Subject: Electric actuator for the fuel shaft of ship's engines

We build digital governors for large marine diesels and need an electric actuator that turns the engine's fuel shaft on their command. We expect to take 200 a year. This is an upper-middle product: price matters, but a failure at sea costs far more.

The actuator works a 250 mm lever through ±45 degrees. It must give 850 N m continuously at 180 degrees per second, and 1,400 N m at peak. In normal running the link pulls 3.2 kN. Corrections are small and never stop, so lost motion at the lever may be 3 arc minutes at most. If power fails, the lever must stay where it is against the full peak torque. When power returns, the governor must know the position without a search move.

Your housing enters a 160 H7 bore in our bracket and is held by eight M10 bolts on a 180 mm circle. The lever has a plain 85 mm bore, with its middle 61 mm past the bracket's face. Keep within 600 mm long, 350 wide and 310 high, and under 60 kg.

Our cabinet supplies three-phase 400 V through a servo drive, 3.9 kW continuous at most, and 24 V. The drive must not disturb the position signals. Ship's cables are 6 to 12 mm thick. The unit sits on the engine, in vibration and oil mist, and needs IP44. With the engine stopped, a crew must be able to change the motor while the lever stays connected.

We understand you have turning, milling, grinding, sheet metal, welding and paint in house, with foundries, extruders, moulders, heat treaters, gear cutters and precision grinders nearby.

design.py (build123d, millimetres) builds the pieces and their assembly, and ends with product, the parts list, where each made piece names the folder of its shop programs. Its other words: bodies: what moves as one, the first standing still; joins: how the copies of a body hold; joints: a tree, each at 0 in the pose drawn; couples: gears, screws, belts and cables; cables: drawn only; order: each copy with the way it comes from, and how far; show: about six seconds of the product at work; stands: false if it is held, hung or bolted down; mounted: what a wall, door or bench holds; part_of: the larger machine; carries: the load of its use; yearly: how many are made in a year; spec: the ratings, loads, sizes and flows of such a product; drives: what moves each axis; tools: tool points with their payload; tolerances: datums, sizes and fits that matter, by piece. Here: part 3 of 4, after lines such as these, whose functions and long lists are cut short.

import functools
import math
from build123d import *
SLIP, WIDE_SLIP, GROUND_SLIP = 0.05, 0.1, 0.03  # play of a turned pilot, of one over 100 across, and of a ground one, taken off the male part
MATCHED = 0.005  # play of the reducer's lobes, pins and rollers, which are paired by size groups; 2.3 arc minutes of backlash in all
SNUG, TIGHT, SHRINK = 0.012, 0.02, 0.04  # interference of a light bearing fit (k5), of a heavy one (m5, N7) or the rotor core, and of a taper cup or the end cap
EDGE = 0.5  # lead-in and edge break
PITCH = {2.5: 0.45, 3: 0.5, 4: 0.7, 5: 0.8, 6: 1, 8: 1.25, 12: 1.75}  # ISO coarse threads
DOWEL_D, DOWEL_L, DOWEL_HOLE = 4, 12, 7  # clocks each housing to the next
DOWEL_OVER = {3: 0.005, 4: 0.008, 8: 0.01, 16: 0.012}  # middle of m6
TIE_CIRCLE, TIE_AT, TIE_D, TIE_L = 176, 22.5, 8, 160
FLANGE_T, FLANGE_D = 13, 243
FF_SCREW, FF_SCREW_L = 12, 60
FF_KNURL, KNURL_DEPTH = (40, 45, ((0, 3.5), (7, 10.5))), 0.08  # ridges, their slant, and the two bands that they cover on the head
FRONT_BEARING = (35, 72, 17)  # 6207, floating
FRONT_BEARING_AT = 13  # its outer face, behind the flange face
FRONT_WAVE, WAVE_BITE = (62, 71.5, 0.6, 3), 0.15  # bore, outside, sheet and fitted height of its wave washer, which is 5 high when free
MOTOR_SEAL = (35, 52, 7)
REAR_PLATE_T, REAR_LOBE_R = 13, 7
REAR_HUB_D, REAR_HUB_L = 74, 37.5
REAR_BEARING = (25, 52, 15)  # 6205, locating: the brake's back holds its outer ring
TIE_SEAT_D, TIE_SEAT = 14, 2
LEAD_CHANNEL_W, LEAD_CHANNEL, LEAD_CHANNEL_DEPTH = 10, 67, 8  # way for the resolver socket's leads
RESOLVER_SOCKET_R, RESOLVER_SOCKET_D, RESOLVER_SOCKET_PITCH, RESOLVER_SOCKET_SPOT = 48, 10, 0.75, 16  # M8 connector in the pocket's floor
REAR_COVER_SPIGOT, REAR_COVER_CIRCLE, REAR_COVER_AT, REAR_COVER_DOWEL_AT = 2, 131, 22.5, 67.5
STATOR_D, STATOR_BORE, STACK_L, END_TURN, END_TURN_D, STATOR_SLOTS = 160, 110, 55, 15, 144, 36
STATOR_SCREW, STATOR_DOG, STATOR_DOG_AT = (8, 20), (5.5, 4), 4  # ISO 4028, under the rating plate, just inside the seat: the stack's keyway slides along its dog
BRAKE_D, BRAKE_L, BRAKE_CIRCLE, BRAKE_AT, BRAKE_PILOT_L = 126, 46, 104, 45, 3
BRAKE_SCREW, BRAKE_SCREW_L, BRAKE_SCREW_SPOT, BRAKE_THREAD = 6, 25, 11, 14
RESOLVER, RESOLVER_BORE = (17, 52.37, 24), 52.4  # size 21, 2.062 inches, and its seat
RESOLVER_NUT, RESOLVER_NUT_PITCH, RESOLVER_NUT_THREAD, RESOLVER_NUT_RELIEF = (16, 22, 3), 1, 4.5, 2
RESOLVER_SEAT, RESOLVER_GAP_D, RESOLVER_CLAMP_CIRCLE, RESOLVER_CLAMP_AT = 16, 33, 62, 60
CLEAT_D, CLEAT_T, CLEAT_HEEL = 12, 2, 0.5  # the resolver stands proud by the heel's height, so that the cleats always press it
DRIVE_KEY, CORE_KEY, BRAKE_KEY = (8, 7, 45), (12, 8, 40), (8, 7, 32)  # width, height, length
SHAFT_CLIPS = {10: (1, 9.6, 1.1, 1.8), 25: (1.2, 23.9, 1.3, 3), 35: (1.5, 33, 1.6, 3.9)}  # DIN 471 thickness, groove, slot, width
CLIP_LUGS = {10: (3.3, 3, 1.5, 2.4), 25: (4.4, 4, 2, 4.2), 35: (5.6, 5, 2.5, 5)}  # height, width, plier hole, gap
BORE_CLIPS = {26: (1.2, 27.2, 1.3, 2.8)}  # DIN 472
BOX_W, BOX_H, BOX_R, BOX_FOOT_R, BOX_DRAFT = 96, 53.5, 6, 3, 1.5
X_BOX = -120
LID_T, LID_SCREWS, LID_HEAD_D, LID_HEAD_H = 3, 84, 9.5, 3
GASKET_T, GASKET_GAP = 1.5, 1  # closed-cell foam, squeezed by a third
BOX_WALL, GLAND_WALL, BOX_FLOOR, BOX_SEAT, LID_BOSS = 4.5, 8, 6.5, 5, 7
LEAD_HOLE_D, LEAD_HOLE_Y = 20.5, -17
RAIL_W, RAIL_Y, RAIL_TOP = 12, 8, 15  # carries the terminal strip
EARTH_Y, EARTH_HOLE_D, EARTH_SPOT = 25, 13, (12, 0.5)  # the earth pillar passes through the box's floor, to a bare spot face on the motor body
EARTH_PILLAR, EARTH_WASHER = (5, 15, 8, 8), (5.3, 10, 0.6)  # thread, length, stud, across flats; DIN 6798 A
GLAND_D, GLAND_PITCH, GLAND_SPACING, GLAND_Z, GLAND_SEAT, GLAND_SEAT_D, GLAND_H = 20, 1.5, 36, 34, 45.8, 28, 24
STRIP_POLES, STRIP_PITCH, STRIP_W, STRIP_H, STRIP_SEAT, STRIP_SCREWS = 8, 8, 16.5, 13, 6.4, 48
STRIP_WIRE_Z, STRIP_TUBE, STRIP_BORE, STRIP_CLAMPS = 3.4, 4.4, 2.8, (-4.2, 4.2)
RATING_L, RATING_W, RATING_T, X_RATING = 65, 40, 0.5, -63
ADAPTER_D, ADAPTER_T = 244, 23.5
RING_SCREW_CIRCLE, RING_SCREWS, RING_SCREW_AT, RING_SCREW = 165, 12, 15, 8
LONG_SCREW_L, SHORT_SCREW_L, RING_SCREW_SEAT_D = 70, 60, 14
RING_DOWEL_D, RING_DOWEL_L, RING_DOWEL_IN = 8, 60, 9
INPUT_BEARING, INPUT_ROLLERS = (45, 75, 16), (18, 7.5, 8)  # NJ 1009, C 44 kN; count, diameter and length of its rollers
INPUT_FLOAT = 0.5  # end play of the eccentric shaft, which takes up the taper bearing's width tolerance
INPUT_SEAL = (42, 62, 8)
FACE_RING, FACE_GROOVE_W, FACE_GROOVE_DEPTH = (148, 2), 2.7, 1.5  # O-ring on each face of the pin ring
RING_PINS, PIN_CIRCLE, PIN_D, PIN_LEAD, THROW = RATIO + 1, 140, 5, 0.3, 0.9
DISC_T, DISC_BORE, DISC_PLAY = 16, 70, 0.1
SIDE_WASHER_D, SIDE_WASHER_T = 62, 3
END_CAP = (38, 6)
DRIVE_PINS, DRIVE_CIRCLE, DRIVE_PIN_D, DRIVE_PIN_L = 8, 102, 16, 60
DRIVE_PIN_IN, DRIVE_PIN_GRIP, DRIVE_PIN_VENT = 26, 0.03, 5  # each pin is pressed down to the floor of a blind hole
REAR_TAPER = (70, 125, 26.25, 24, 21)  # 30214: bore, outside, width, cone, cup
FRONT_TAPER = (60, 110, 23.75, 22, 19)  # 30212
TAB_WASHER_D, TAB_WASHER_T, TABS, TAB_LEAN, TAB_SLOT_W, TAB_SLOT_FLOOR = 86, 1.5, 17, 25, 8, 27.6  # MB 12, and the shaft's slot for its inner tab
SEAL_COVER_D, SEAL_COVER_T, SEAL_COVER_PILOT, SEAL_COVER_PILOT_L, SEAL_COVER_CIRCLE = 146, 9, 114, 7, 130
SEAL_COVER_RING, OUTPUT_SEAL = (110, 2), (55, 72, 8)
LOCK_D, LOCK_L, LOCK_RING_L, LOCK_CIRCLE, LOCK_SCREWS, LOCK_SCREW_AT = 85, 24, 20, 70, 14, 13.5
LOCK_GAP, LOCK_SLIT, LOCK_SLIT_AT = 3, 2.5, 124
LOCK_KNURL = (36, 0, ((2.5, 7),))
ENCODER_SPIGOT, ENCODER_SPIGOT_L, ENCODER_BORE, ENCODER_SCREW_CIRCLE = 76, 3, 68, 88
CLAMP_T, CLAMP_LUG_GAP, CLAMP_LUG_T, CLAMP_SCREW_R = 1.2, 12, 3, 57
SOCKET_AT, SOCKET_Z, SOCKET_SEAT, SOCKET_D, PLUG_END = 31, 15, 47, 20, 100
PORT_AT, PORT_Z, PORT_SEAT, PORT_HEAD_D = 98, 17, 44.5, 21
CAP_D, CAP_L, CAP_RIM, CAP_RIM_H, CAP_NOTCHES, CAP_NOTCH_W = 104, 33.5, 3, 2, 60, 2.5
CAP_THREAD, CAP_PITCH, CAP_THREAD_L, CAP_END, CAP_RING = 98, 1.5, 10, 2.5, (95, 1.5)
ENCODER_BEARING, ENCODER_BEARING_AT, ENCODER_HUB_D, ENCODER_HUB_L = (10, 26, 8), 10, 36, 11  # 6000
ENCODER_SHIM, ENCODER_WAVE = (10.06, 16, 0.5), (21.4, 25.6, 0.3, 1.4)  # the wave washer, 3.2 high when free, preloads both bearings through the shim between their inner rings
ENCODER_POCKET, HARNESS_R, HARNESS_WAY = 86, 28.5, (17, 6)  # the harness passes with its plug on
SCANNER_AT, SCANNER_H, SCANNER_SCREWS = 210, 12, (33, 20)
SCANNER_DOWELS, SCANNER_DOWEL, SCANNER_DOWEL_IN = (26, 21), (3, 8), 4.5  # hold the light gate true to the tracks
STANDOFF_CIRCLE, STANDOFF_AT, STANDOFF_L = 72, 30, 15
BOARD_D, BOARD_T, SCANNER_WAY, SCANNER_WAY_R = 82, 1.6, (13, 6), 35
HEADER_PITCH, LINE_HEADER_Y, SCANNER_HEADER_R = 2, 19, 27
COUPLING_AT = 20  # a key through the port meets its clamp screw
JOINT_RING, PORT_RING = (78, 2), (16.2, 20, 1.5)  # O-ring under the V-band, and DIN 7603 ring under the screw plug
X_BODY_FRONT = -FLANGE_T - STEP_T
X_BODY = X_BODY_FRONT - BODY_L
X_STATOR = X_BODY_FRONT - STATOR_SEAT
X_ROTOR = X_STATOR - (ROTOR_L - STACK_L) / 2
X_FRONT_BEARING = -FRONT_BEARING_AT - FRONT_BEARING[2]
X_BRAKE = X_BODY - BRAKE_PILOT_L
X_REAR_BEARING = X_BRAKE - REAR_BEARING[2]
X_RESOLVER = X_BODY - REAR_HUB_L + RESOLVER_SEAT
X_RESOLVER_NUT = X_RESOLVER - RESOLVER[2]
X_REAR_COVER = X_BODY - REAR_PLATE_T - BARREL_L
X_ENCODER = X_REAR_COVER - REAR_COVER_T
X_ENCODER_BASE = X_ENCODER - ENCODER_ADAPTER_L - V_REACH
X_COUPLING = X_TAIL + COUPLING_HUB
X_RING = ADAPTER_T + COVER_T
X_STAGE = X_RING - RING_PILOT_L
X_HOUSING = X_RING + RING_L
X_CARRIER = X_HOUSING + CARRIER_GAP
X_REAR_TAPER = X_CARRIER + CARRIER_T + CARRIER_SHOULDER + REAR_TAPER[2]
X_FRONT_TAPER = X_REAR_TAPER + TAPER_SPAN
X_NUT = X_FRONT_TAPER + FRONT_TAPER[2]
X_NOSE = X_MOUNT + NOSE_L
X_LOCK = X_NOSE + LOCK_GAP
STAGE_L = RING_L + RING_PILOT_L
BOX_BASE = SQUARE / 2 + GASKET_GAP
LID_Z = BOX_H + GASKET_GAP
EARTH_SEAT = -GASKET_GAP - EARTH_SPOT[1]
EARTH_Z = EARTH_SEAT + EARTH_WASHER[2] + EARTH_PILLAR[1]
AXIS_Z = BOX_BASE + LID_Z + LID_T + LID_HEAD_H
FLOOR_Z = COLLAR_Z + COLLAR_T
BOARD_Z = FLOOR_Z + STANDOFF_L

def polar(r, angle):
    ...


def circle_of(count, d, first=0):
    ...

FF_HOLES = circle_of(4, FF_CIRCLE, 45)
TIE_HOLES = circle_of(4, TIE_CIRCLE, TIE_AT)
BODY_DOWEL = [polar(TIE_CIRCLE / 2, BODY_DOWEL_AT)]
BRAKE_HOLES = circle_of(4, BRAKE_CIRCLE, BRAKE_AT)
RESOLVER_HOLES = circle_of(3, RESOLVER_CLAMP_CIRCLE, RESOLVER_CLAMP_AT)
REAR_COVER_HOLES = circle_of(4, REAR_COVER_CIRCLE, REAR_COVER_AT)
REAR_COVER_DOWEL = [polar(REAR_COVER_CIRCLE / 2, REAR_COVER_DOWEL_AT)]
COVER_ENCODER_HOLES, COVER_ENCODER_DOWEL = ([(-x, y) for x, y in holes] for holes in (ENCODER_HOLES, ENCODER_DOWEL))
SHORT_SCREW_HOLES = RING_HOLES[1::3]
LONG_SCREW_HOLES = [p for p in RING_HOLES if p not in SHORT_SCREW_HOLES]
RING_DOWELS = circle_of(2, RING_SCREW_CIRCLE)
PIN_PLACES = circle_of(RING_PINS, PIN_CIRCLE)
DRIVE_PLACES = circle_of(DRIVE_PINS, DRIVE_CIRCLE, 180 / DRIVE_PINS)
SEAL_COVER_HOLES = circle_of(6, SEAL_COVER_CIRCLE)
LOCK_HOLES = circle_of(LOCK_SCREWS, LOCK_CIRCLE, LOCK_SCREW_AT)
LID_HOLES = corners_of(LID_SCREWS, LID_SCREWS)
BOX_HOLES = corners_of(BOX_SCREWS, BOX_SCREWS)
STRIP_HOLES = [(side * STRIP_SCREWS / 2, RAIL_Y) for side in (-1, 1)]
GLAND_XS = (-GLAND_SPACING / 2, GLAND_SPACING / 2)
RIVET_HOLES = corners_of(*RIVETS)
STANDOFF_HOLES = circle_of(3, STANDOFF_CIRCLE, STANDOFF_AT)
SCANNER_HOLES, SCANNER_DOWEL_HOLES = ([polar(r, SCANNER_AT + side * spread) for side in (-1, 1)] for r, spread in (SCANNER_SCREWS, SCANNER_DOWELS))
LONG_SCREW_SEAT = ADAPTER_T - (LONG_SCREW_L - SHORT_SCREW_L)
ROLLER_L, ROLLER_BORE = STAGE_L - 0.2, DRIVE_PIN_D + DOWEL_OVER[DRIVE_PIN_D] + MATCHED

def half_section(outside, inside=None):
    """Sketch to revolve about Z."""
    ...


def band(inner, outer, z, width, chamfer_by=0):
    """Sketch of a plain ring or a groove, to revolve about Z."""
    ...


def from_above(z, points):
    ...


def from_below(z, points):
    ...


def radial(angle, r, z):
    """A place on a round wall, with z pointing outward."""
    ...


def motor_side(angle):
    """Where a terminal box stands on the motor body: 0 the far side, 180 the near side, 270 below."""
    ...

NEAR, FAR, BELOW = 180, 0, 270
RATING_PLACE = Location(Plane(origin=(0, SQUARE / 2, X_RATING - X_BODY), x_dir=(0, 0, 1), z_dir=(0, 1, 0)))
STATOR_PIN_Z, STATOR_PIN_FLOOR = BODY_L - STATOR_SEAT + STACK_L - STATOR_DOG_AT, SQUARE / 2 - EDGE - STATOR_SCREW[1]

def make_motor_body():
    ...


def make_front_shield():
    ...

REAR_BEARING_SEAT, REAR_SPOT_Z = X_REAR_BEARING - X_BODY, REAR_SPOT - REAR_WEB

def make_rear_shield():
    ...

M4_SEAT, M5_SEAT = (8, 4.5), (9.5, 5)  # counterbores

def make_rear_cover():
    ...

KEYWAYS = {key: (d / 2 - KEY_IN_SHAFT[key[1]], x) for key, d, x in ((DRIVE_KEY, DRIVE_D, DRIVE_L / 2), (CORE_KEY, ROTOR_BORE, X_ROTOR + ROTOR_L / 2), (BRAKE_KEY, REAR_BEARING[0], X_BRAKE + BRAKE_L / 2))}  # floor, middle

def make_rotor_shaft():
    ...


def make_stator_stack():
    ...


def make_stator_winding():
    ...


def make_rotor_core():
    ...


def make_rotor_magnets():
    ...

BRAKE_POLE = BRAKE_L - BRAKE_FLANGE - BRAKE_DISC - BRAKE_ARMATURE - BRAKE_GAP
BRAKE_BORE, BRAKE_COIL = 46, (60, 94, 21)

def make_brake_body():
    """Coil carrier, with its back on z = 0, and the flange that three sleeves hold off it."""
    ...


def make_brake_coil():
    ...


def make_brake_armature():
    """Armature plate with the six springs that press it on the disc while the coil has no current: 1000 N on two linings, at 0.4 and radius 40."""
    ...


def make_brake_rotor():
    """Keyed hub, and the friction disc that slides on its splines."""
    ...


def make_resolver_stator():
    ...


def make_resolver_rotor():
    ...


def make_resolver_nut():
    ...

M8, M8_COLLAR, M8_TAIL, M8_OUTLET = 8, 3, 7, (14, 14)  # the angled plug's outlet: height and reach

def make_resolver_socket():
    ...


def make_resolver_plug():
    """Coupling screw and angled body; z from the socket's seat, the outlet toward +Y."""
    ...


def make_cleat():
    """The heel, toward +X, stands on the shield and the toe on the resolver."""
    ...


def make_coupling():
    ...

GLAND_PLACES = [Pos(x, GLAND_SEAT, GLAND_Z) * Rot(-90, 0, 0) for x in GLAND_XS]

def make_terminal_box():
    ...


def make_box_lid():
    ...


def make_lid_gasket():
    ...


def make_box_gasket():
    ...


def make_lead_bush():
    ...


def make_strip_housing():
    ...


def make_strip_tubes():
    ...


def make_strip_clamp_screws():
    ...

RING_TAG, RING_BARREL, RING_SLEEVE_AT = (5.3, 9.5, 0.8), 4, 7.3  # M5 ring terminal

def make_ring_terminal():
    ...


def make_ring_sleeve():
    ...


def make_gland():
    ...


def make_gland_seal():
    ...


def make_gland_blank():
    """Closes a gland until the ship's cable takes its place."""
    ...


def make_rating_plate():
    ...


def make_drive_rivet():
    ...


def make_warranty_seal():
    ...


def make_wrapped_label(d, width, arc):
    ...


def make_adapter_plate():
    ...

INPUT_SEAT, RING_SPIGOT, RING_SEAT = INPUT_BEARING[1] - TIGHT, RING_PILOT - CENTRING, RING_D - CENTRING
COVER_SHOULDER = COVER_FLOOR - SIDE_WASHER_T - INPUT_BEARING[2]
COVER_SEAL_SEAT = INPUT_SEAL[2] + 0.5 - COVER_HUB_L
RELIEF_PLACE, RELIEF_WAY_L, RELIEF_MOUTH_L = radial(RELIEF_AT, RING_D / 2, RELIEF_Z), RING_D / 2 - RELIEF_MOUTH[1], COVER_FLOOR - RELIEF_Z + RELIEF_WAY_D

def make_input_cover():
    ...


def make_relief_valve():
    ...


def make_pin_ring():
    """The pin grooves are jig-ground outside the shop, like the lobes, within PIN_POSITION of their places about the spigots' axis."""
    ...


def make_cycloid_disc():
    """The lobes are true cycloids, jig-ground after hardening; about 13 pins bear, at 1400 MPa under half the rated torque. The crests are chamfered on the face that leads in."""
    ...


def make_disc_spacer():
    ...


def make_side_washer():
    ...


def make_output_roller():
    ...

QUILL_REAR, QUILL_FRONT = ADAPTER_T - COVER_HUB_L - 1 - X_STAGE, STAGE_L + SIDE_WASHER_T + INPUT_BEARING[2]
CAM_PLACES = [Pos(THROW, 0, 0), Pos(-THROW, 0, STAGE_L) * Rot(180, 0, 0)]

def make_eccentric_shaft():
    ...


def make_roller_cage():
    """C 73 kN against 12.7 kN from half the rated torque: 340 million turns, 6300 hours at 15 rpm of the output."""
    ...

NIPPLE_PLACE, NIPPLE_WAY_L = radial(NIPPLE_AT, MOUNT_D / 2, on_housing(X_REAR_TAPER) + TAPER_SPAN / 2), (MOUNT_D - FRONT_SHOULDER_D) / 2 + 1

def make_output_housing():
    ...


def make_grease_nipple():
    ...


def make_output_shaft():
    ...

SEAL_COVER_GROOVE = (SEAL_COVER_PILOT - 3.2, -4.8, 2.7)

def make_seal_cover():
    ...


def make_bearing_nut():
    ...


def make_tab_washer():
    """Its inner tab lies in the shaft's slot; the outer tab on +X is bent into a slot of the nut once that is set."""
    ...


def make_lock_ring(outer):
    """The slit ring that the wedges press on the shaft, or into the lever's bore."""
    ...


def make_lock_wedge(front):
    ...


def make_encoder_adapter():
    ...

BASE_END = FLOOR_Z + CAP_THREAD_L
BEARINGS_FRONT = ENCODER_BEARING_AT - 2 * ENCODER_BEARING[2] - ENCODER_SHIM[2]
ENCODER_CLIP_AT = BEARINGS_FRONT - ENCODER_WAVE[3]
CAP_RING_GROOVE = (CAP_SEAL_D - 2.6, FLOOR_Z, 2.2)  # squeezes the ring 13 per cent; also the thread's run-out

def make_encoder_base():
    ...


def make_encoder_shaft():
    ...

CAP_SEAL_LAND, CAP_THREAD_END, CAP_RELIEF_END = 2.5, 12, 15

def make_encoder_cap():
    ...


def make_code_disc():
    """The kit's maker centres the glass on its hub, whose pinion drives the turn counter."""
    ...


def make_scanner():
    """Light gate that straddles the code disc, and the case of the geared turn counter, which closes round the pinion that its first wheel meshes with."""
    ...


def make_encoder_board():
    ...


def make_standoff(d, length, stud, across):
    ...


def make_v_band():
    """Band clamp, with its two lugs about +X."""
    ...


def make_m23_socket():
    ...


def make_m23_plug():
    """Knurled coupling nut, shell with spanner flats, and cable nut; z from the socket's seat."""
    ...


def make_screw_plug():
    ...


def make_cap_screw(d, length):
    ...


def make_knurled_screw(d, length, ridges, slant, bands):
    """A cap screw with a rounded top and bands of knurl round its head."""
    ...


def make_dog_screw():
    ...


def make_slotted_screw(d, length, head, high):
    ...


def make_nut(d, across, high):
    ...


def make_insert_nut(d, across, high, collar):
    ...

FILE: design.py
def make_washer(bore, d, thick):
    with BuildPart() as washer:
        revolve(band(bore, d, 0, thick), Axis.Z)
    return washer.part


SPRING_WASHER = (5.6, 9.2, 1.2)  # DIN 127 B with a section 1.8 wide, as it is pressed flat


def make_spring_washer():
    bore, d, thick = SPRING_WASHER
    with BuildPart() as washer:
        revolve(band(bore, d, 0, thick), Axis.Z, 352)
    return washer.part


def make_serrated_washer():
    """As it is pressed flat."""
    bore, d, thick = EARTH_WASHER
    with BuildPart() as washer:
        revolve(band(bore, d, 0, thick), Axis.Z)
        with PolarLocations(d / 2, 11):
            Box(2.6, 0.4, 2 * thick, mode=Mode.SUBTRACT)
    return washer.part


def make_pin(d, length):
    with BuildPart() as pin:
        revolve(half_section([(d, 0, min(d / 12, EDGE)), (d, length, min(d / 12, EDGE))]), Axis.Z)
    return pin.part


def make_dowel(d, length):
    return make_pin(d + DOWEL_OVER[d], length)


def make_key(width, height, length):
    with BuildPart() as key:
        with BuildSketch():
            SlotOverall(length, width)
        extrude(amount=height)
        chamfer(key.edges().group_by(Axis.Z)[-1], 0.3)
    return key.part


def make_ball_bearing(size, outer):
    """One ring: the outer with its shields, the inner with balls and cage."""
    bore, d, width = size
    middle, ball = (bore + d) / 2, 0.29 * (d - bore)
    inner_land, outer_land = middle - 0.65 * ball, middle + 0.65 * ball
    with BuildPart() as ring:
        revolve(band(outer_land, d, 0, width, EDGE) if outer else band(bore, inner_land, 0, width, EDGE), Axis.Z)
        with Locations((0, 0, width / 2)):
            if outer:
                Torus(middle / 2, ball / 2 + 0.02, mode=Mode.SUBTRACT)
            else:
                with PolarLocations(middle / 2, int(1.9 * middle / ball)):
                    Sphere(ball / 2)
        if outer:
            for z in (0.6, width - 1):
                revolve(band(inner_land + 0.6, outer_land + 0.4, z, 0.4), Axis.Z)
        else:
            revolve(band(middle - 0.3 * ball, middle + 0.3 * ball, width / 2 - 0.15 * ball, 0.3 * ball), Axis.Z)
    return ring.part


def make_roller_bearing(outer):
    """One ring of the NJ bearing: the outer with two ribs, rollers and cage; the inner with one rib, at z = 0, and a lead-in."""
    (bore, d, width), (count, roller, long) = INPUT_BEARING, INPUT_ROLLERS
    middle, rib = (bore + d) / 2, (width - long) / 2
    with BuildPart() as ring:
        if outer:
            revolve(band(middle + roller - 3, d, 0, width, EDGE), Axis.Z)
            revolve(band(0, middle + roller - 0.1, rib, long), Axis.Z, mode=Mode.SUBTRACT)
            revolve(band(middle - 3, middle + 1, rib - 1.5, long + 3), Axis.Z)
            with Locations(*from_above(width / 2, circle_of(count, middle))):
                Cylinder(roller / 2, long)
        else:
            race = middle - roller - GROUND_SLIP
            revolve(half_section([(race + 2.2, 0, 0.3), (race + 2.2, rib), (race, rib), (race, width - 2.5), (race - 1.4, width)], [(bore, 0, EDGE), (bore, width, EDGE)]), Axis.Z)
    return ring.part


TAPER_ROLLERS = {REAR_TAPER: (12.9, 20, 16, 14.15, -180, 199.5), FRONT_TAPER: (11.8, 19, 14.9, 13.1, -170.5, 187.5)}  # roller, count, cup angle, lean, apex, reach


def make_taper_cup(size):
    _, d, _, _, width = size
    _, _, angle, _, apex, _ = TAPER_ROLLERS[size]
    race = [(2 * (z - apex) * math.tan(math.radians(angle)) + 0.06, z) for z in (0, width)]
    with BuildPart() as cup:
        revolve(half_section([(d, 0, 1), (d, width, 0.3)], race), Axis.Z)
    return cup.part


def make_taper_cone(size):
    """Inner ring with its rollers."""
    bore, _, total, width, _ = size
    roller, count, angle, lean, apex, reach = TAPER_ROLLERS[size]
    half, long = math.radians(angle - lean), 0.68 * width
    low, high = total - 0.87 * width, total - 0.19 * width
    race = lambda z, rib=0: (2 * ((z - apex) * math.tan(math.radians(lean) - half) + 0.1 + rib * roller), z)
    with BuildPart() as cone:
        revolve(half_section([(race(low, 0.12)[0], total - width), race(low, 0.12), race(low), race(high), race(high, 0.35), (race(high, 0.35)[0], total)], [(bore, total - width, 0.3), (bore, total, 1.5)]), Axis.Z)
        with Locations(*[Rot(0, 0, 360 * k / count) * Pos(0, 0, apex) * Rot(0, lean, 0) * Pos(0, 0, reach) for k in range(count)]):
            Cone((reach - long / 2) * math.tan(half), (reach + long / 2) * math.tan(half), long)
    return cone.part


def make_shaft_seal(size):
    """DIN 3760; the air side lies on z = 0."""
    bore, d, w = size
    room = (d - bore) / 2
    case = [(0.93, 0), (1, 0.1), (1, 0.9), (0.93, 1), (0.76, 1), (0.72, 0.95), (0.72, 0.28)]
    lip = [(0.3, 0.28), (0.25, 0.42), (0.4, 0.6), (0.4, 0.85), (0.3, 0.95), (0.23, 0.95), (0, 0.72), (0.2, 0.28), (0.22, 0)]
    with BuildPart() as seal:
        with BuildSketch(Plane.XZ):
            Polygon(*[(bore / 2 + a * room, b * w) for a, b in case], *[(bore / 2 + a * w, b * w) for a, b in lip], align=None)
        revolve(axis=Axis.Z)
    return seal.part

def make_end_cap():
    d, length = END_CAP[0] + SHRINK, END_CAP[1]
    with BuildPart() as cap:
        revolve(half_section([(d, 0, EDGE), (d, length, EDGE)], [(d - 4, 0), (d - 4, length - 1.5), (0, length - 1.5), (0, length)]), Axis.Z)
    return cap.part


def make_o_ring(size):
    with BuildPart() as ring:
        Torus(sum(size) / 2, size[1] / 2)
    return ring.part


def make_shaft_circlip(d):
    thick, groove, _, back = SHAFT_CLIPS[d]
    lug, wide, hole, gap = CLIP_LUGS[d]
    inner, across = groove / 2, (gap + wide) / 2
    with BuildPart() as clip:
        with BuildSketch() as flat:
            with Locations((0, 0.2 * back)):
                Circle(inner + 0.8 * back)
            with Locations((-across, -0.6 * inner), (across, -0.6 * inner)):
                Rectangle(wide, inner + lug, align=(Align.CENTER, Align.MAX))
            Circle(inner + lug, mode=Mode.INTERSECT)
            Circle(inner, mode=Mode.SUBTRACT)
            Rectangle(gap, inner + 2 * lug, align=(Align.CENTER, Align.MAX), mode=Mode.SUBTRACT)
            fillet(flat.vertices(), 0.15 * back)
            down = math.sqrt((inner + lug - hole) ** 2 - across ** 2)
            with Locations((-across, -down), (across, -down)):
                Circle(hole / 2, mode=Mode.SUBTRACT)
        extrude(amount=thick)
    return clip.part


def make_bore_circlip(d):
    thick, groove, _, back = BORE_CLIPS[d]
    with BuildPart() as clip:
        with BuildSketch():
            Circle(groove / 2)
            with Locations((0, -0.2 * back)):
                Circle(groove / 2 - 0.8 * back, mode=Mode.SUBTRACT)
            Rectangle(d / 7, d, align=(Align.CENTER, Align.MAX), mode=Mode.SUBTRACT)
        extrude(amount=thick)
    return clip.part


def make_wave_washer(bore, outside, sheet, high):
    wave = (high - sheet) / 2 + WAVE_BITE
    rims = [Edge.make_spline([(*polar(d / 2, a), wave * (1 + math.cos(math.radians(3 * a))) - WAVE_BITE) for a in range(0, 360, 10)], periodic=True) for d in (bore, outside)]
    with BuildPart() as washer:
        extrude(Face.make_surface_from_curves(*rims), amount=sheet, dir=(0, 0, 1))
    return washer.part


# ---------------------------------------------------------------- assembly

AXIS = Location(Plane(origin=(0, 0, AXIS_Z), x_dir=(0, 1, 0), z_dir=(1, 0, 0)))


def forward(x, turn=0):
    """On the shaft's axis at station x, with z toward the output."""
    return AXIS * Pos(0, 0, x) * Rot(0, 0, turn)


def rearward(x, turn=0):
    return AXIS * Pos(0, 0, x) * Rot(0, 180, 0) * Rot(0, 0, turn)


def heads_front(x, holes):
    return [AXIS * place for place in from_above(x, holes)]


def heads_rear(x, holes):
    return [AXIS * place for place in from_below(x, holes)]


BOXES = [forward(X_BODY) * motor_side(side) * Pos(0, 0, GASKET_GAP) for side in (NEAR, FAR, BELOW)]
ENCODER, BASE = rearward(X_ENCODER), rearward(X_ENCODER_BASE)
SOCKET, PORT = ENCODER * radial(SOCKET_AT, SOCKET_SEAT, SOCKET_Z), ENCODER * radial(PORT_AT, PORT_SEAT, PORT_Z)
CLAMP_SCREW = BASE * Pos(CLAMP_SCREW_R, CLAMP_LUG_GAP / 2 + CLAMP_LUG_T, 0) * Rot(-90, 0, 0)
DISC_PLACES = [forward(X_STAGE + DISC_PLAY) * Pos(THROW, 0), forward(X_HOUSING - DISC_PLAY - DISC_T, 180) * Pos(THROW, 0)]
RESOLVER_SOCKET = AXIS * from_below(X_BODY + REAR_SPOT_Z, [(RESOLVER_SOCKET_R, 0)])[0] * Rot(0, 0, 180)
ENCODER_BEARING_PLACES = [BASE * Pos(0, 0, z) for z in (BEARINGS_FRONT, ENCODER_BEARING_AT - ENCODER_BEARING[2])]
LID_SLOTS = (10, 135, 45, 90)

if __name__ == "__main__":
    box, lid, lid_gasket, box_gasket = make_terminal_box(), make_box_lid(), make_lid_gasket(), make_box_gasket()
    strip, strip_tubes, clamp_screws = make_strip_housing(), make_strip_tubes(), make_strip_clamp_screws()
    gland, gland_seal, ring_terminal, ring_sleeve = make_gland(), make_gland_seal(), make_ring_terminal(), make_ring_sleeve()
    lead_bush, gland_blank, spring_washer = make_lead_bush(), make_gland_blank(), make_spring_washer()
    lid_screw, strip_screw = make_slotted_screw(5, 12, LID_HEAD_D, LID_HEAD_H), make_slotted_screw(2.5, 12, 4.5, 1.8)
    disc, cage, side_washer, roller = make_cycloid_disc(), make_roller_cage(), make_side_washer(), make_output_roller()
    ring_pin, drive_pin, dowel, ring_dowel = make_pin(PIN_D - MATCHED, STAGE_L - 0.2), make_dowel(DRIVE_PIN_D, DRIVE_PIN_L), make_dowel(DOWEL_D, DOWEL_L), make_dowel(RING_DOWEL_D, RING_DOWEL_L)
    input_outer, input_inner = make_roller_bearing(True), make_roller_bearing(False)
    flange_screw, lock_screw = make_knurled_screw(FF_SCREW, FF_SCREW_L, *FF_KNURL), make_knurled_screw(8, 22, *LOCK_KNURL)
    earth_pillar, earth_washer, scanner_dowel = make_standoff(*EARTH_PILLAR), make_serrated_washer(), make_dowel(*SCANNER_DOWEL)
    encoder_outer, encoder_inner = make_ball_bearing(ENCODER_BEARING, True), make_ball_bearing(ENCODER_BEARING, False)
    flange_nut, flange_washer, cleat = make_nut(FF_SCREW, 18, 10.8), make_washer(13, 24, 2.5), make_cleat()
    face_ring, rivet, standoff = make_o_ring(FACE_RING), make_drive_rivet(), make_standoff(3, STANDOFF_L, 6, 5.5)
    rating, lock = forward(X_BODY) * RATING_PLACE, forward(X_LOCK + LOCK_L / 2)
    squeeze = (GASKET_T - GASKET_GAP) / 2
    assembly = Compound(children=[
        forward(X_HOUSING) * make_output_housing(),  # Output housing-1
        forward(X_HOUSING) * NIPPLE_PLACE * make_grease_nipple(),  # Grease nipple-1
        forward(X_CARRIER) * make_output_shaft(),  # Output shaft-1
        *[place * drive_pin for place in heads_front(X_CARRIER + DRIVE_PIN_IN - DRIVE_PIN_L, DRIVE_PLACES)],  # Output pin
        *[place * roller for place in heads_front((X_STAGE + X_CARRIER - ROLLER_L) / 2, DRIVE_PLACES)],  # Output roller
        rearward(X_REAR_TAPER) * make_taper_cup(REAR_TAPER),  # Rear taper bearing cup-1
        rearward(X_REAR_TAPER) * make_taper_cone(REAR_TAPER),  # Rear taper bearing cone-1
        forward(X_FRONT_TAPER) * make_taper_cup(FRONT_TAPER),  # Front taper bearing cup-1
        forward(X_FRONT_TAPER) * make_taper_cone(FRONT_TAPER),  # Front taper bearing cone-1
        forward(X_NUT) * make_tab_washer(),  # Tab washer-1
        forward(X_NUT + TAB_WASHER_T) * make_bearing_nut(),  # Bearing nut-1
        forward(X_NOSE - SEAL_COVER_T) * make_seal_cover(),  # Seal cover-1
        forward(X_NOSE - SEAL_COVER_T + SEAL_COVER_GROOVE[1] + SEAL_COVER_GROOVE[2] / 2) * make_o_ring(SEAL_COVER_RING),  # Seal cover O-ring-1
        rearward(X_NOSE - 0.5) * make_shaft_seal(OUTPUT_SEAL),  # Output seal-1
        *[place * make_cap_screw(5, 12) for place in heads_front(X_NOSE - M5_SEAT[1], SEAL_COVER_HOLES)],  # Seal cover screw
        lock * Rot(0, 0, LOCK_SLIT_AT + 180) * make_lock_ring(False),  # Lock inner ring-1
        lock * Rot(0, 0, LOCK_SLIT_AT) * make_lock_ring(True),  # Lock outer ring-1
        lock * make_lock_wedge(False),  # Lock rear wedge-1
        lock * make_lock_wedge(True),  # Lock front wedge-1
        *[place * lock_screw for place in heads_front(X_LOCK + LOCK_L, LOCK_HOLES)],  # Lock screw
        forward(X_RING) * make_pin_ring(),  # Pin ring-1
        forward(X_RING + 1.5, 198) * make_wrapped_label(RING_SEAT, 14, 40),  # Reducer label-1
        *[place * ring_pin for place in heads_front(X_STAGE + 0.1, PIN_PLACES)],  # Ring pin
        *[place * ring_dowel for place in heads_front(X_HOUSING + RING_DOWEL_IN - RING_DOWEL_L, RING_DOWELS)],  # Ring dowel
        *[forward(x) * face_ring for x in (X_HOUSING - FACE_GROOVE_DEPTH / 2, X_STAGE - FACE_GROOVE_DEPTH / 2)],  # Ring O-ring
        *[place * disc for place in DISC_PLACES],  # Cycloid disc
        *[forward(X_STAGE) * place * cage for place in CAM_PLACES],  # Eccentric roller bearing
        forward(X_STAGE + DISC_T + 2 * DISC_PLAY) * make_disc_spacer(),  # Disc spacer-1
        forward(X_STAGE) * make_eccentric_shaft(),  # Eccentric shaft-1
        forward(X_STAGE + QUILL_FRONT - END_CAP[1] - 1) * make_end_cap(),  # End cap-1
        *[forward(x) * side_washer for x in (X_STAGE - SIDE_WASHER_T, X_HOUSING)],  # Side washer
        *[forward(x) * input_outer for x in (ADAPTER_T + COVER_SHOULDER, X_HOUSING + SIDE_WASHER_T + INPUT_FLOAT)],  # Input bearing outer ring
        *[place * input_inner for place in (rearward(X_STAGE - SIDE_WASHER_T), forward(X_HOUSING + SIDE_WASHER_T))],  # Input bearing inner ring
        forward(ADAPTER_T) * make_input_cover(),  # Input cover-1
        forward(ADAPTER_T) * RELIEF_PLACE * make_relief_valve(),  # Relief valve-1
        forward(ADAPTER_T + COVER_SEAL_SEAT - INPUT_SEAL[2]) * make_shaft_seal(INPUT_SEAL),  # Input seal-1
        *[place * make_cap_screw(RING_SCREW, SHORT_SCREW_L) for place in heads_rear(ADAPTER_T, SHORT_SCREW_HOLES)],  # Reducer screw
        forward(0) * make_adapter_plate(),  # Adapter plate-1
        *[place * make_cap_screw(RING_SCREW, LONG_SCREW_L) for place in heads_rear(LONG_SCREW_SEAT, LONG_SCREW_HOLES)],  # Adapter screw
        *[place * flange_screw for place in heads_rear(-FLANGE_T, FF_HOLES)],  # Flange screw
        *[place * flange_washer for place in heads_front(ADAPTER_T, FF_HOLES)],  # Flange washer
        *[place * Rot(0, 0, 45 + 90 * k) * flange_nut for k, place in enumerate(heads_front(ADAPTER_T + 2.5, FF_HOLES))],  # Flange nut
        forward(X_BODY) * make_motor_body(),  # Motor body-1
        forward(0) * make_front_shield(),  # Front shield-1
        forward(X_BODY) * make_rear_shield(),  # Rear shield-1
        *[place * make_cap_screw(TIE_D, TIE_L) for place in heads_rear(X_BODY - REAR_PLATE_T + TIE_SEAT, TIE_HOLES)],  # Tie bolt
        *[AXIS * Pos(*hole[0], x) * dowel for x, hole in ((X_BODY_FRONT - DOWEL_L / 2, BODY_DOWEL), (X_BODY - DOWEL_L / 2, BODY_DOWEL), (X_REAR_COVER - DOWEL_L / 2 + 0.5, REAR_COVER_DOWEL), (X_ENCODER - DOWEL_L / 2, COVER_ENCODER_DOWEL))],  # Dowel
        forward(X_STATOR) * make_stator_stack(),  # Stator stack-1
        forward(X_STATOR) * make_stator_winding(),  # Stator winding-1
        forward(X_BODY) * radial(90, STATOR_PIN_FLOOR + STATOR_SCREW[1], STATOR_PIN_Z) * make_dog_screw(),  # Stator screw-1
        forward(X_ROTOR) * make_rotor_core(),  # Rotor core-1
        forward(X_ROTOR) * make_rotor_magnets(),  # Rotor magnets-1
        forward(0) * make_rotor_shaft(),  # Rotor shaft-1
        AXIS * radial(0, *KEYWAYS[DRIVE_KEY]) * make_key(*DRIVE_KEY),  # Drive key-1
        AXIS * radial(0, *KEYWAYS[CORE_KEY]) * make_key(*CORE_KEY),  # Core key-1
        AXIS * radial(0, *KEYWAYS[BRAKE_KEY]) * make_key(*BRAKE_KEY),  # Brake key-1
        forward(X_FRONT_BEARING) * make_ball_bearing(FRONT_BEARING, True),  # Front bearing outer ring-1
        forward(X_FRONT_BEARING) * make_ball_bearing(FRONT_BEARING, False),  # Front bearing inner ring-1
        forward(-FRONT_BEARING_AT) * make_shaft_circlip(FRONT_BEARING[0]),  # Front shaft circlip-1
        forward(-FRONT_BEARING_AT) * make_wave_washer(*FRONT_WAVE),  # Wave washer-1
        forward(-MOTOR_SEAL[2]) * make_shaft_seal(MOTOR_SEAL),  # Motor seal-1
        forward(X_REAR_BEARING) * make_ball_bearing(REAR_BEARING, True),  # Rear bearing outer ring-1
        forward(X_REAR_BEARING) * make_ball_bearing(REAR_BEARING, False),  # Rear bearing inner ring-1
        rearward(X_REAR_BEARING) * make_shaft_circlip(REAR_BEARING[0]),  # Rear shaft circlip-1
        forward(X_BRAKE) * make_brake_body(),  # Brake body-1
        forward(X_BRAKE) * make_brake_coil(),  # Brake coil-1
        forward(X_BRAKE) * make_brake_armature(),  # Brake armature-1
        forward(X_BRAKE) * make_brake_rotor(),  # Brake rotor-1
        *[place * make_cap_screw(BRAKE_SCREW, BRAKE_SCREW_L) for place in heads_rear(X_BODY + REAR_SPOT_Z, BRAKE_HOLES)],  # Brake screw
        rearward(X_RESOLVER) * make_resolver_stator(),  # Resolver stator-1
        rearward(X_RESOLVER) * make_resolver_rotor(),  # Resolver rotor-1
        rearward(X_RESOLVER_NUT) * make_resolver_nut(),  # Resolver nut-1
        RESOLVER_SOCKET * make_resolver_socket(),  # Resolver socket-1
        RESOLVER_SOCKET * make_resolver_plug(),  # Resolver plug-1
        *[place * Rot(0, 0, -RESOLVER_CLAMP_AT - 120 * k) * cleat for k, place in enumerate(heads_rear(X_BODY - REAR_HUB_L, RESOLVER_HOLES))],  # Resolver cleat
        *[place * make_cap_screw(4, 10) for place in heads_rear(X_BODY - REAR_HUB_L - CLEAT_HEEL - CLEAT_T, RESOLVER_HOLES)],  # Resolver screw
        forward(X_REAR_COVER) * make_rear_cover(),  # Rear cover-1
        *[place * make_cap_screw(5, 12) for place in heads_rear(X_ENCODER + M5_SEAT[1], REAR_COVER_HOLES)],  # Rear cover screw
        rearward(X_COUPLING, COUPLING_AT) * make_coupling(),  # Bellows coupling-1
        ENCODER * make_encoder_adapter(),  # Encoder adapter-1
        *[place * make_cap_screw(4, 16) for place in heads_front(X_REAR_COVER + REAR_COVER_SPIGOT - M4_SEAT[1], COVER_ENCODER_HOLES)],  # Encoder adapter screw
        PORT * make_washer(*PORT_RING),  # Plug sealing ring-1
        PORT * Pos(0, 0, PORT_RING[2]) * make_screw_plug(),  # Screw plug-1
        BASE * Pos(0, 0, -FACE_GROOVE_DEPTH / 2) * make_o_ring(JOINT_RING),  # Encoder O-ring-1
        SOCKET * make_m23_socket(),  # Encoder socket-1
        SOCKET * make_m23_plug(),  # Encoder plug-1
        BASE * make_encoder_base(),  # Encoder base-1
        BASE * make_encoder_shaft(),  # Encoder shaft-1
        *[place * encoder_outer for place in ENCODER_BEARING_PLACES],  # Encoder bearing outer ring
        *[place * encoder_inner for place in ENCODER_BEARING_PLACES],  # Encoder bearing inner ring
        BASE * Pos(0, 0, BEARINGS_FRONT + ENCODER_BEARING[2]) * make_washer(*ENCODER_SHIM),  # Encoder shim-1
        BASE * Pos(0, 0, ENCODER_CLIP_AT) * make_wave_washer(*ENCODER_WAVE),  # Encoder wave washer-1
        forward(X_ENCODER_BASE - ENCODER_CLIP_AT) * make_bore_circlip(ENCODER_BEARING[1]),  # Encoder bore circlip-1
        forward(X_ENCODER_BASE - BEARINGS_FRONT) * make_shaft_circlip(ENCODER_BEARING[0]),  # Encoder shaft circlip-1
        BASE * make_code_disc(),  # Code disc-1
        BASE * make_scanner(),  # Encoder scanner-1
        *[BASE * place * scanner_dowel for place in from_above(FLOOR_Z - SCANNER_DOWEL_IN, SCANNER_DOWEL_HOLES)],  # Scanner dowel
        *[BASE * place * make_cap_screw(3, 12) for place in from_above(FLOOR_Z + 6, SCANNER_HOLES)],  # Scanner screw
        *[BASE * place * standoff for place in from_above(FLOOR_Z, STANDOFF_HOLES)],  # Standoff
        BASE * Pos(0, 0, BOARD_Z) * make_encoder_board(),  # Encoder board-1
        *[BASE * place * make_cap_screw(3, 6) for place in from_above(BOARD_Z + BOARD_T, STANDOFF_HOLES)],  # Board screw
        BASE * Pos(0, 0, FLOOR_Z + CAP_RING_GROOVE[2] / 2) * make_o_ring(CAP_RING),  # Cap O-ring-1
        BASE * Pos(0, 0, FLOOR_Z) * make_encoder_cap(),  # Encoder cap-1
        BASE * Pos(0, 0, FLOOR_Z + 4) * Rot(0, 0, 39) * make_wrapped_label(CAP_D, 22, 85),  # Encoder label-1
        BASE * make_v_band(),  # V-band clamp-1
        CLAMP_SCREW * make_cap_screw(5, 25),  # Clamp screw-1
        CLAMP_SCREW * Pos(0, 0, -CLAMP_LUG_GAP - 2 * CLAMP_LUG_T) * Rot(180, 0, 0) * make_insert_nut(5, 8, 4.7, 1.5),  # Clamp nut-1
        *[place * box for place in BOXES],  # Terminal box
        *[place * Pos(0, 0, -GASKET_GAP - squeeze) * box_gasket for place in BOXES],  # Box gasket
        *[place * hole * make_cap_screw(5, 16) for place in BOXES for hole in from_above(BOX_SEAT, BOX_HOLES)],  # Box screw
        *[place * Pos(0, RAIL_Y, RAIL_TOP) * strip for place in BOXES],  # Terminal strip
        *[place * Pos(0, RAIL_Y, RAIL_TOP) * strip_tubes for place in BOXES],  # Terminal strip tubes
        *[place * Pos(0, RAIL_Y, RAIL_TOP) * clamp_screws for place in BOXES],  # Terminal strip screws
        *[place * hole * strip_screw for place in BOXES for hole in from_above(RAIL_TOP + STRIP_SEAT, STRIP_HOLES)],  # Strip screw
        *[place * Pos(0, EARTH_Y, EARTH_SEAT) * earth_washer for place in BOXES],  # Earth serrated washer
        *[place * Pos(0, EARTH_Y, EARTH_SEAT + EARTH_WASHER[2]) * earth_pillar for place in BOXES],  # Earth pillar
        *[place * Pos(0, EARTH_Y, EARTH_Z) * ring_terminal for place in BOXES],  # Earth ring terminal
        *[place * Pos(0, EARTH_Y, EARTH_Z) * ring_sleeve for place in BOXES],  # Earth ring sleeve
        *[place * Pos(0, EARTH_Y, EARTH_Z + RING_TAG[2]) * spring_washer for place in BOXES],  # Earth spring washer
        *[place * Pos(0, EARTH_Y, EARTH_Z + RING_TAG[2] + SPRING_WASHER[2]) * make_cap_screw(5, 10) for place in BOXES],  # Earth screw
        *[place * Pos(0, LEAD_HOLE_Y, BOX_FLOOR) * lead_bush for place in BOXES[:2]],  # Lead bush
        *[place * seat * gland for place in BOXES for seat in GLAND_PLACES],  # Cable gland
        *[place * seat * gland_seal for place in BOXES for seat in GLAND_PLACES],  # Cable gland seal
        *[place * gland_blank for place in [box_place * seat for box_place in BOXES for seat in GLAND_PLACES][:-1]],  # Gland blank
        *[place * Pos(0, 0, BOX_H - squeeze) * lid_gasket for place in BOXES],  # Lid gasket
        *[place * Pos(0, 0, LID_Z) * lid for place in BOXES],  # Box lid
        *[place * hole * Rot(0, 0, slot) * lid_screw for place in BOXES for hole, slot in zip(from_above(LID_Z + LID_T, LID_HOLES), LID_SLOTS)],  # Lid screw
        rating * make_rating_plate(),  # Rating plate-1
        *[rating * place * rivet for place in from_above(RATING_T, RIVET_HOLES)],  # Drive rivet
        rating * Pos(-RATING_L / 2 - 7.2, 2) * make_warranty_seal(),  # Warranty seal-1
    ])


# ---------------------------------------------------------------- product

def made(folder, material, finish, **more):
    return {"folder": folder, "material": material, "finish": finish, **more}


def bought(name, material, finish, grams, **more):
    return {"bought": name, "material": material, "finish": finish, "grams": grams, **more}


def standard(name, finish="blackened steel"):
    return {"bought": name, "finish": finish}


def thread(male, d, pitch, z0, z1, x=0, y=0):
    return {"male": male, "d": d, "pitch": pitch, "from": [x, y, z0], "to": [x, y, z1]}


def copies(name, last, first=1):
    return [f"{name}-{k}" for k in range(first, last + 1)]


def put(names, way=None, travel=0, **more):
    names = [names] if isinstance(names, str) else names
    return {"put": names, "from": list(way), "travel": travel, **more} if way else {"put": names, **more}


def way_of(place, local=(0, 0, 1)):
    return [round(v, 5) for v in (place * Pos(*local)).position - place.position]


def lead(d, colour, *points):
    """A cable through (place, point, direction) rows."""
    return {"d": d, "finish": colour, "through": [["frame", [round(v, 2) for v in (place * Pos(*point)).position], way_of(place, way)] for place, point, way in points]}


def pole(k):
    return (k - (STRIP_POLES + 1) / 2) * STRIP_PITCH


WIRE_Z = RAIL_TOP + STRIP_WIRE_Z
NEAR_BOX, FAR_BOX, LOW_BOX = BOXES
WORLD = Pos(0, 0, AXIS_Z)


def to_terminal(box, x, y, k):
    """Out through the lead hole at (x, y) from its middle, and over to pole k."""
    return [(box, (x, LEAD_HOLE_Y + y, -20), (0, 0, 1)), (box, (x, LEAD_HOLE_Y + y, BOX_FLOOR - 1), (0, 0, 1)), (box, (pole(k), RAIL_Y - STRIP_W / 2 + 1, WIRE_Z), (0, 1, 0))]


def from_winding(box, d, colour, x, y, k):
    start = X_STATOR - END_TURN
    ahead = way_of(box, (1, 0, 0))[0]
    return lead(d, colour, (box, (ahead * (start - X_BOX), LEAD_HOLE_Y + y, -32), (-ahead, 0, 0)), *to_terminal(box, x, y, k))


def from_brake(colour, y, k):
    rim, behind = math.sqrt((BRAKE_D / 2) ** 2 - (LEAD_HOLE_Y + y) ** 2) - BOX_BASE, X_BOX - X_BRAKE - BRAKE_POLE + BRAKE_COIL[2] / 2
    return lead(1.8, colour, (NEAR_BOX, (behind, LEAD_HOLE_Y + y, rim), (0, 0, 1)), (NEAR_BOX, (behind - 7, LEAD_HOLE_Y + y, rim + 7), (-1, 0, 0)), *to_terminal(NEAR_BOX, 5, y, k))

def resolver_tail(colour, n):
    """From the resolver, between two cleats, into its plug."""
    side, leave, turned = 1.3 * (n - 2.5), X_RESOLVER - RESOLVER_SEAT - 2.3, AXIS * Rot(0, 0, RESOLVER_CLAMP_AT / 2)
    x, z = polar(1.2, 60 * n)
    high, reach = M8_OUTLET
    return lead(1, colour, (turned, (RESOLVER[1] / 2 - 2.2, side, leave), (1, 0, 0)), (turned, (REAR_HUB_D / 2, side, leave), (1, 0, 0)), (RESOLVER_SOCKET, (x + 6, reach + 12, high + z + 2), (-1, 0, -0.3)),
                (RESOLVER_SOCKET, (x, reach + 4, high + z), (0, -1, 0)), (RESOLVER_SOCKET, (x, reach - 4, high + z), (0, -1, 0)))


def from_resolver_socket(colour, n):
    side, under = 1.3 * (n - 2.5), X_BRAKE - (LEAD_CHANNEL_DEPTH - BRAKE_PILOT_L) / 2
    return lead(1, colour, (AXIS, (RESOLVER_SOCKET_R, side, X_BODY + REAR_SPOT_Z + M8_TAIL), (0, 0, 1)), (AXIS, (RESOLVER_SOCKET_R + 5, side, under), (1, 0, 0)), (AXIS, (BRAKE_D / 2 - 1, side, under), (1, 0, 0)),
                (AXIS, (LEAD_CHANNEL + 1, side, under + 6), (0, 0, 1)), (FAR_BOX, (-13, LEAD_HOLE_Y - side, -28), (1, 0, 0)), *to_terminal(FAR_BOX, -5, -side, n + 1))


def earth_lead(box):
    return lead(2.4, "#9bbf30 plastic", (box, (16, EARTH_Y, EARTH_Z + 2), (1, 0, 0)), (box, (pole(STRIP_POLES), RAIL_Y + STRIP_W / 2 - 1, WIRE_Z), (0, -1, 0)))


def encoder_core(colour, n):
    x, y = polar(2, 60 * n)
    return lead(1.2, colour, (LOW_BOX, (GLAND_XS[1] + x, GLAND_SEAT - 7, GLAND_Z + y), (0, -1, 0)), (LOW_BOX, (pole(n + 1), RAIL_Y + STRIP_W / 2 - 1, WIRE_Z), (0, -1, 0)))


def harness_lead(colour, n):
    """From the M23 socket, through the encoder's base and board, into the board's keyed header."""
    close, wide, top = 1.2 * (n - 2.5), HEADER_PITCH * (n - 2.5), BOARD_Z + BOARD_T
    return lead(1, colour, (SOCKET, (0, close, -4), (0, 0, -1)), (SOCKET, (0, close, -14), (0, 0, -1)), (BASE, (close, HARNESS_R, -ENCODER_SPIGOT_L - 2), (0, 0, 1)), (BASE, (close, HARNESS_R, FLOOR_Z), (0, 0, 1)),
                (BASE, (wide, HARNESS_R, BOARD_Z), (0, 0, 1)), (BASE, (wide, HARNESS_R, top + 6.5), (0, 0, 1)), (BASE, (wide, (HARNESS_R + LINE_HEADER_Y) / 2, top + 11), (0, -1, 0)),
                (BASE, (wide, LINE_HEADER_Y, top + 6.5), (0, 0, -1)), (BASE, (wide, LINE_HEADER_Y, top), (0, 0, -1)))


def scanner_lead(colour, n):
    place, side, top, r = BASE * Rot(0, 0, SCANNER_AT), HEADER_PITCH * (n - 1.5), BOARD_Z + BOARD_T, SCANNER_WAY_R
    return lead(1, colour, (place, (r, side, FLOOR_Z + SCANNER_H), (0, 0, 1)), (place, (r, side, top + 6.5), (0, 0, 1)), (place, ((r + SCANNER_HEADER_R) / 2, side, top + 10.5), (-1, 0, 0)),
                (place, (SCANNER_HEADER_R, side, top + 6.5), (0, 0, -1)), (place, (SCANNER_HEADER_R, side, top), (0, 0, -1)))


CABLE_LOOP = [((-227, -97, 56), (-0.6, -0.7, 0.2)), ((-237, -95, 95), (0.5, 0.8, 0.45)), ((-232, -83, 100), (0.3, 0.95, 0.35)), ((-213, -70, 111), (1.1, -0.05, 0.35)), ((-191, -87, 110), (0.3, -0.9, -0.45)),
              ((-194, -105, 72), (-0.2, -0.1, -1.05)), ((-210, -101, 0), (-0.05, -0.1, -1.05)), ((-213, -95, -65), (-0.05, 0.3, -1)), ((-222, -48, -124), (0, 0.95, -0.35))]
LOW_GLAND = LOW_BOX * GLAND_PLACES[1]
CORES = ["red plastic", "blue plastic", "yellow plastic", "green plastic", "white plastic", "brown plastic"]
FRONT, REAR = [1, 0, 0], [-1, 0, 0]
BLACK, STEEL = "#1b1b1c paint", "ground steel"
MOTOR = "frameless brushless servo motor 160 x 55, 10 poles, 400 V, 21 N m at 13.5 A, 35 N m peak, 2000 rpm, with thermistor and keyways in stator and rotor"
BRAKE = "spring-applied servo holding brake 32 N m, 24 V, 38 W, bore 25, 126 x 46, tapped back"
RESOLVER_UNIT = "brushless resolver size 21, 2 poles, 7 V, bore 17"
INPUT_UNIT = "cylindrical roller bearing NJ 1009, 45 x 75 x 16"
ENCODER_KIT = "optical absolute multiturn encoder kit, 4096 steps x 4096 turns, 5 V"
LOCK = "keyless locking assembly 55 x 85 x 24, 14 screws M8, 2200 N m"
STRIP = "terminal strip, 8 poles, 2.5 mm2, 450 V, 24 A"
RING_TERMINAL = "crimp ring terminal M5, blue, 1.5-2.5 mm2"
GLAND = "brass cable gland M20 x 1.5, cable 6 to 12 mm, IP68"


def bearing(piece, number, size, grams):
    name = f"deep groove ball bearing {number}, {size[0]} x {size[1]} x {size[2]}"
    return {f"{piece} {ring} ring": bought(name, "bearing steel 100Cr6", STEEL, grams / 2) for ring in ("outer", "inner")}


def seal(size, grams):
    return bought(f"rotary shaft seal {size[0]} x {size[1]} x {size[2]}, type A, nbr", "rubber", "black rubber", grams)


def circlip(d, in_bore, grams):
    thick, groove, slot, _ = (BORE_CLIPS if in_bore else SHAFT_CLIPS)[d]
    return bought(f"{'bore circlip DIN 472' if in_bore else 'shaft circlip DIN 471'} {d} x {thick}, groove {groove} x {slot}", "spring steel", "blackened spring steel", grams)


def parallel_key(size, grams):
    return bought(f"parallel key DIN6885 A {size[0]} x {size[1]} x {size[2]}, steel C45", "steel C45", "bright steel", grams)


def clamp_threads(male, end):
    return [thread(male, 2.5, PITCH[2.5], STRIP_WIRE_Z + STRIP_BORE / 2, end, pole(k + 1), y) for k in range(STRIP_POLES) for y in STRIP_CLAMPS]


def flange_steps(n):
    """Washer and nut come in from the side, behind the housing's band, which the nut passes with a flat."""
    x, y = FF_HOLES[n - 1]
    out, tip = [0, round(x / 3), round(y / 3)], FF_SCREW_L - FLANGE_T - ADAPTER_T + 0.5
    return [put(f"Flange washer-{n}", path=[[tip, 0, 0], out]), put(f"Flange nut-{n}", path=[[tip - 2, 0, 0], out], turn={"at": [0, x, y + AXIS_Z], "axis": FRONT, "angle": 30})]


def box_steps(n):
    out, glands = way_of(BOXES[n - 1]), way_of(BOXES[n - 1], (0, 1, 0))
    some = lambda name, count: copies(name, count * n, count * (n - 1) + 1)
    return [put(f"Box gasket-{n}", out, 10), put(f"Terminal box-{n}", out, 20), put(some("Box screw", 4), out, 70), put([f"Terminal strip-{n}", f"Terminal strip tubes-{n}", f"Terminal strip screws-{n}"], out, 60), put(some("Strip screw", 2), out, 60),
            put(f"Earth serrated washer-{n}", out, 60), put(f"Earth pillar-{n}", out, 70), put([f"Earth ring terminal-{n}", f"Earth ring sleeve-{n}"], out, 60), put(f"Earth spring washer-{n}", out, 60), put(f"Earth screw-{n}", out, 60), *[put(f"Lead bush-{n}", out, 85)] * (n < 3),
            put(some("Cable gland", 2) + some("Cable gland seal", 2), glands, 15), put(some("Gland blank", 2)[:1 if n == 3 else 2], glands, 30),
            put(f"Lid gasket-{n}", out, 10), put(f"Box lid-{n}", out, 10), put(some("Lid screw", 4), out, 20)]


def rings(piece, n=1):
    return [f"{piece} outer ring-{n}", f"{piece} inner ring-{n}"]


def hinge(name, on, moves, y=0, x=0, **more):
    return {"name": name, "type": "hinge", "on": on, "moves": moves, "at": [x, y, AXIS_Z], "axis": [1, 0, 0], **more}


LOCK_PARTS = ["Lock inner ring-1", "Lock outer ring-1", "Lock rear wedge-1", "Lock front wedge-1"]
product = {
    "name": "Marine fuel-rack servo actuator",
    "yearly": 200,
    "pieces": {
        "Motor body": made("motor_body", "aluminium 6063-T6", BLACK),
        "Front shield": made("front_shield", "aluminium A356", BLACK),
        "Rear shield": made("rear_shield", "aluminium A356", BLACK),
        "Rear cover": made("rear_cover", "aluminium 6061-T6", BLACK),
        "Rotor shaft": made("rotor_shaft", "steel C45", STEEL),
        "Terminal box": made("terminal_box", "aluminium A356", "#25282a paint"),
        "Box lid": made("box_lid", "aluminium 5052-H32", "#25282a paint"),
        "Lid gasket": made("lid_gasket", "foam", "black rubber"),
        "Box gasket": made("box_gasket", "foam", "black rubber"),  # both are closed-cell, oil-proof NBR foam
        "Rating plate": made("rating_plate", "aluminium 5052-H32", "aluminium"),
        "Adapter plate": made("adapter_plate", "steel C45", "blackened steel"),
        "Input cover": made("input_cover", "steel C45", BLACK),
        "Pin ring": made("pin_ring", "alloy steel 42CrMo4", BLACK),
        "Cycloid disc": made("cycloid_disc", "bearing steel 100Cr6", STEEL),
        "Disc spacer": made("disc_spacer", "phosphor bronze", "bronze"),
        "Eccentric shaft": made("eccentric_shaft", "case-hardening steel 16MnCr5", STEEL),
        "Side washer": made("side_washer", "bearing steel 100Cr6", STEEL),
        "Output roller": made("output_roller", "bearing steel 100Cr6", STEEL),
        "Output shaft": made("output_shaft", "alloy steel 42CrMo4", STEEL),
        "Output housing": made("output_housing", "ductile iron", "#2b2e32 paint"),
        "Seal cover": made("seal_cover", "aluminium 6061-T6", "#151516 anodised"),
        "Encoder adapter": made("encoder_adapter", "aluminium 6061-T6", "aluminium"),
        "Encoder base": made("encoder_base", "aluminium 6061-T6", "#151516 anodised", threads=[thread(True, CAP_THREAD, CAP_PITCH, FLOOR_Z + CAP_RING_GROOVE[2], BASE_END)]),
        "Encoder shaft": made("encoder_shaft", "stainless steel 303", "stainless steel"),
        "Encoder cap": made("encoder_cap", "aluminium 6061-T6", "#c9ad55 paint", threads=[thread(False, CAP_THREAD, CAP_PITCH, CAP_SEAL_LAND, CAP_THREAD_END)]),
        "Encoder board": made("encoder_board", "FR4", "green"),
        "Stator stack": bought(MOTOR, "laminated silicon steel", "steel", 3080),
        "Stator winding": bought(MOTOR, "copper, varnished", "copper", 1630),
        "Rotor core": bought(MOTOR, "laminated silicon steel", "steel", 1900),
        "Rotor magnets": bought(MOTOR, "rare-earth magnets under a glass band", "#b9b28a plastic", 530),
        "Brake body": bought(BRAKE, "mild steel S235", "zinc steel", 2050, threads=[thread(False, BRAKE_SCREW, PITCH[BRAKE_SCREW], 0, BRAKE_THREAD, x, y) for x, y in BRAKE_HOLES]),
        "Brake coil": bought(BRAKE, "copper, potted", "copper", 420),
        "Brake armature": bought(BRAKE, "mild steel S235", "nitrided grey steel", 510),
        "Brake rotor": bought(BRAKE, "steel hub, aluminium disc with linings", "black linings", 310),
        "Resolver stator": bought(RESOLVER_UNIT, "laminated steel and copper", "steel", 170),
        "Resolver rotor": bought(RESOLVER_UNIT, "laminated steel and copper", "copper", 80),
        "Resolver nut": bought("slotted ring or lock nut M16x1, 4 slots, 22 x 3", "brass", "nickel-plated", 4.5, threads=[thread(False, RESOLVER_NUT[0], RESOLVER_NUT_PITCH, 0, RESOLVER_NUT[2])]),
        "Resolver socket": bought("circular connector M8 A, 6 pins, panel, front mount, with leads, 30 V, 1.5 A", "brass", "nickel-plated", 5,
                                  threads=[thread(True, RESOLVER_SOCKET_D, RESOLVER_SOCKET_PITCH, 0, -M8_TAIL), thread(False, M8, 1, M8_COLLAR, -M8_COLLAR - 1)]),
        "Resolver plug": bought("circular cable plug M8 A, 6 pins, angled, keyed, 30 V, 1.5 A", "brass", "black plastic", 6, threads=[thread(True, M8, 1, M8_COLLAR, -M8_COLLAR)]),
        "Code disc": bought(ENCODER_KIT, "glass on an aluminium hub", "clear", 8),
        "Encoder scanner": bought(ENCODER_KIT, "PBT-GF30", "black plastic", 20),
        "Bellows coupling": bought("bellows coupling 25 x 25, clamp hubs, bores 10", "stainless steel 304", "stainless steel", 30),
        **bearing("Front bearing", "6207-2Z", FRONT_BEARING, 290),
        **bearing("Rear bearing", "6205-2Z", REAR_BEARING, 130),
        "Input bearing outer ring": bought(INPUT_UNIT, "bearing steel 100Cr6", STEEL, 190),
        "Input bearing inner ring": bought(INPUT_UNIT, "bearing steel 100Cr6", STEEL, 75),
        **bearing("Encoder bearing", "6000-2Z", ENCODER_BEARING, 19),
        "Rear taper bearing cup": bought("taper roller bearing 30214, 70 x 125 x 26.25", "bearing steel 100Cr6", STEEL, 412),
        "Rear taper bearing cone": bought("taper roller bearing 30214, 70 x 125 x 26.25", "bearing steel 100Cr6", STEEL, 838),
        "Front taper bearing cup": bought("taper roller bearing 30212, 60 x 110 x 23.75", "bearing steel 100Cr6", STEEL, 290),
        "Front taper bearing cone": bought("taper roller bearing 30212, 60 x 110 x 23.75", "bearing steel 100Cr6", STEEL, 590),
        "Eccentric roller bearing": bought("cylindrical roller and cage bearing 50 x 70 x 16, sorted rollers", "bearing steel 100Cr6", STEEL, 170),
        "Ring pin": bought("needle roller 5 x 34.8, DIN 5402, hardened, size group -4 to -6", "bearing steel 100Cr6", STEEL, 5.3),
        "Output pin": bought("hardened dowel pin 16 m6 x 60, steel, ISO 8734", "hardened steel, 60 HRC", STEEL, 94),
        "Ring dowel": bought("hardened dowel pin 8 m6 x 60, steel, ISO 8734", "hardened steel, 60 HRC", STEEL, 23.6),
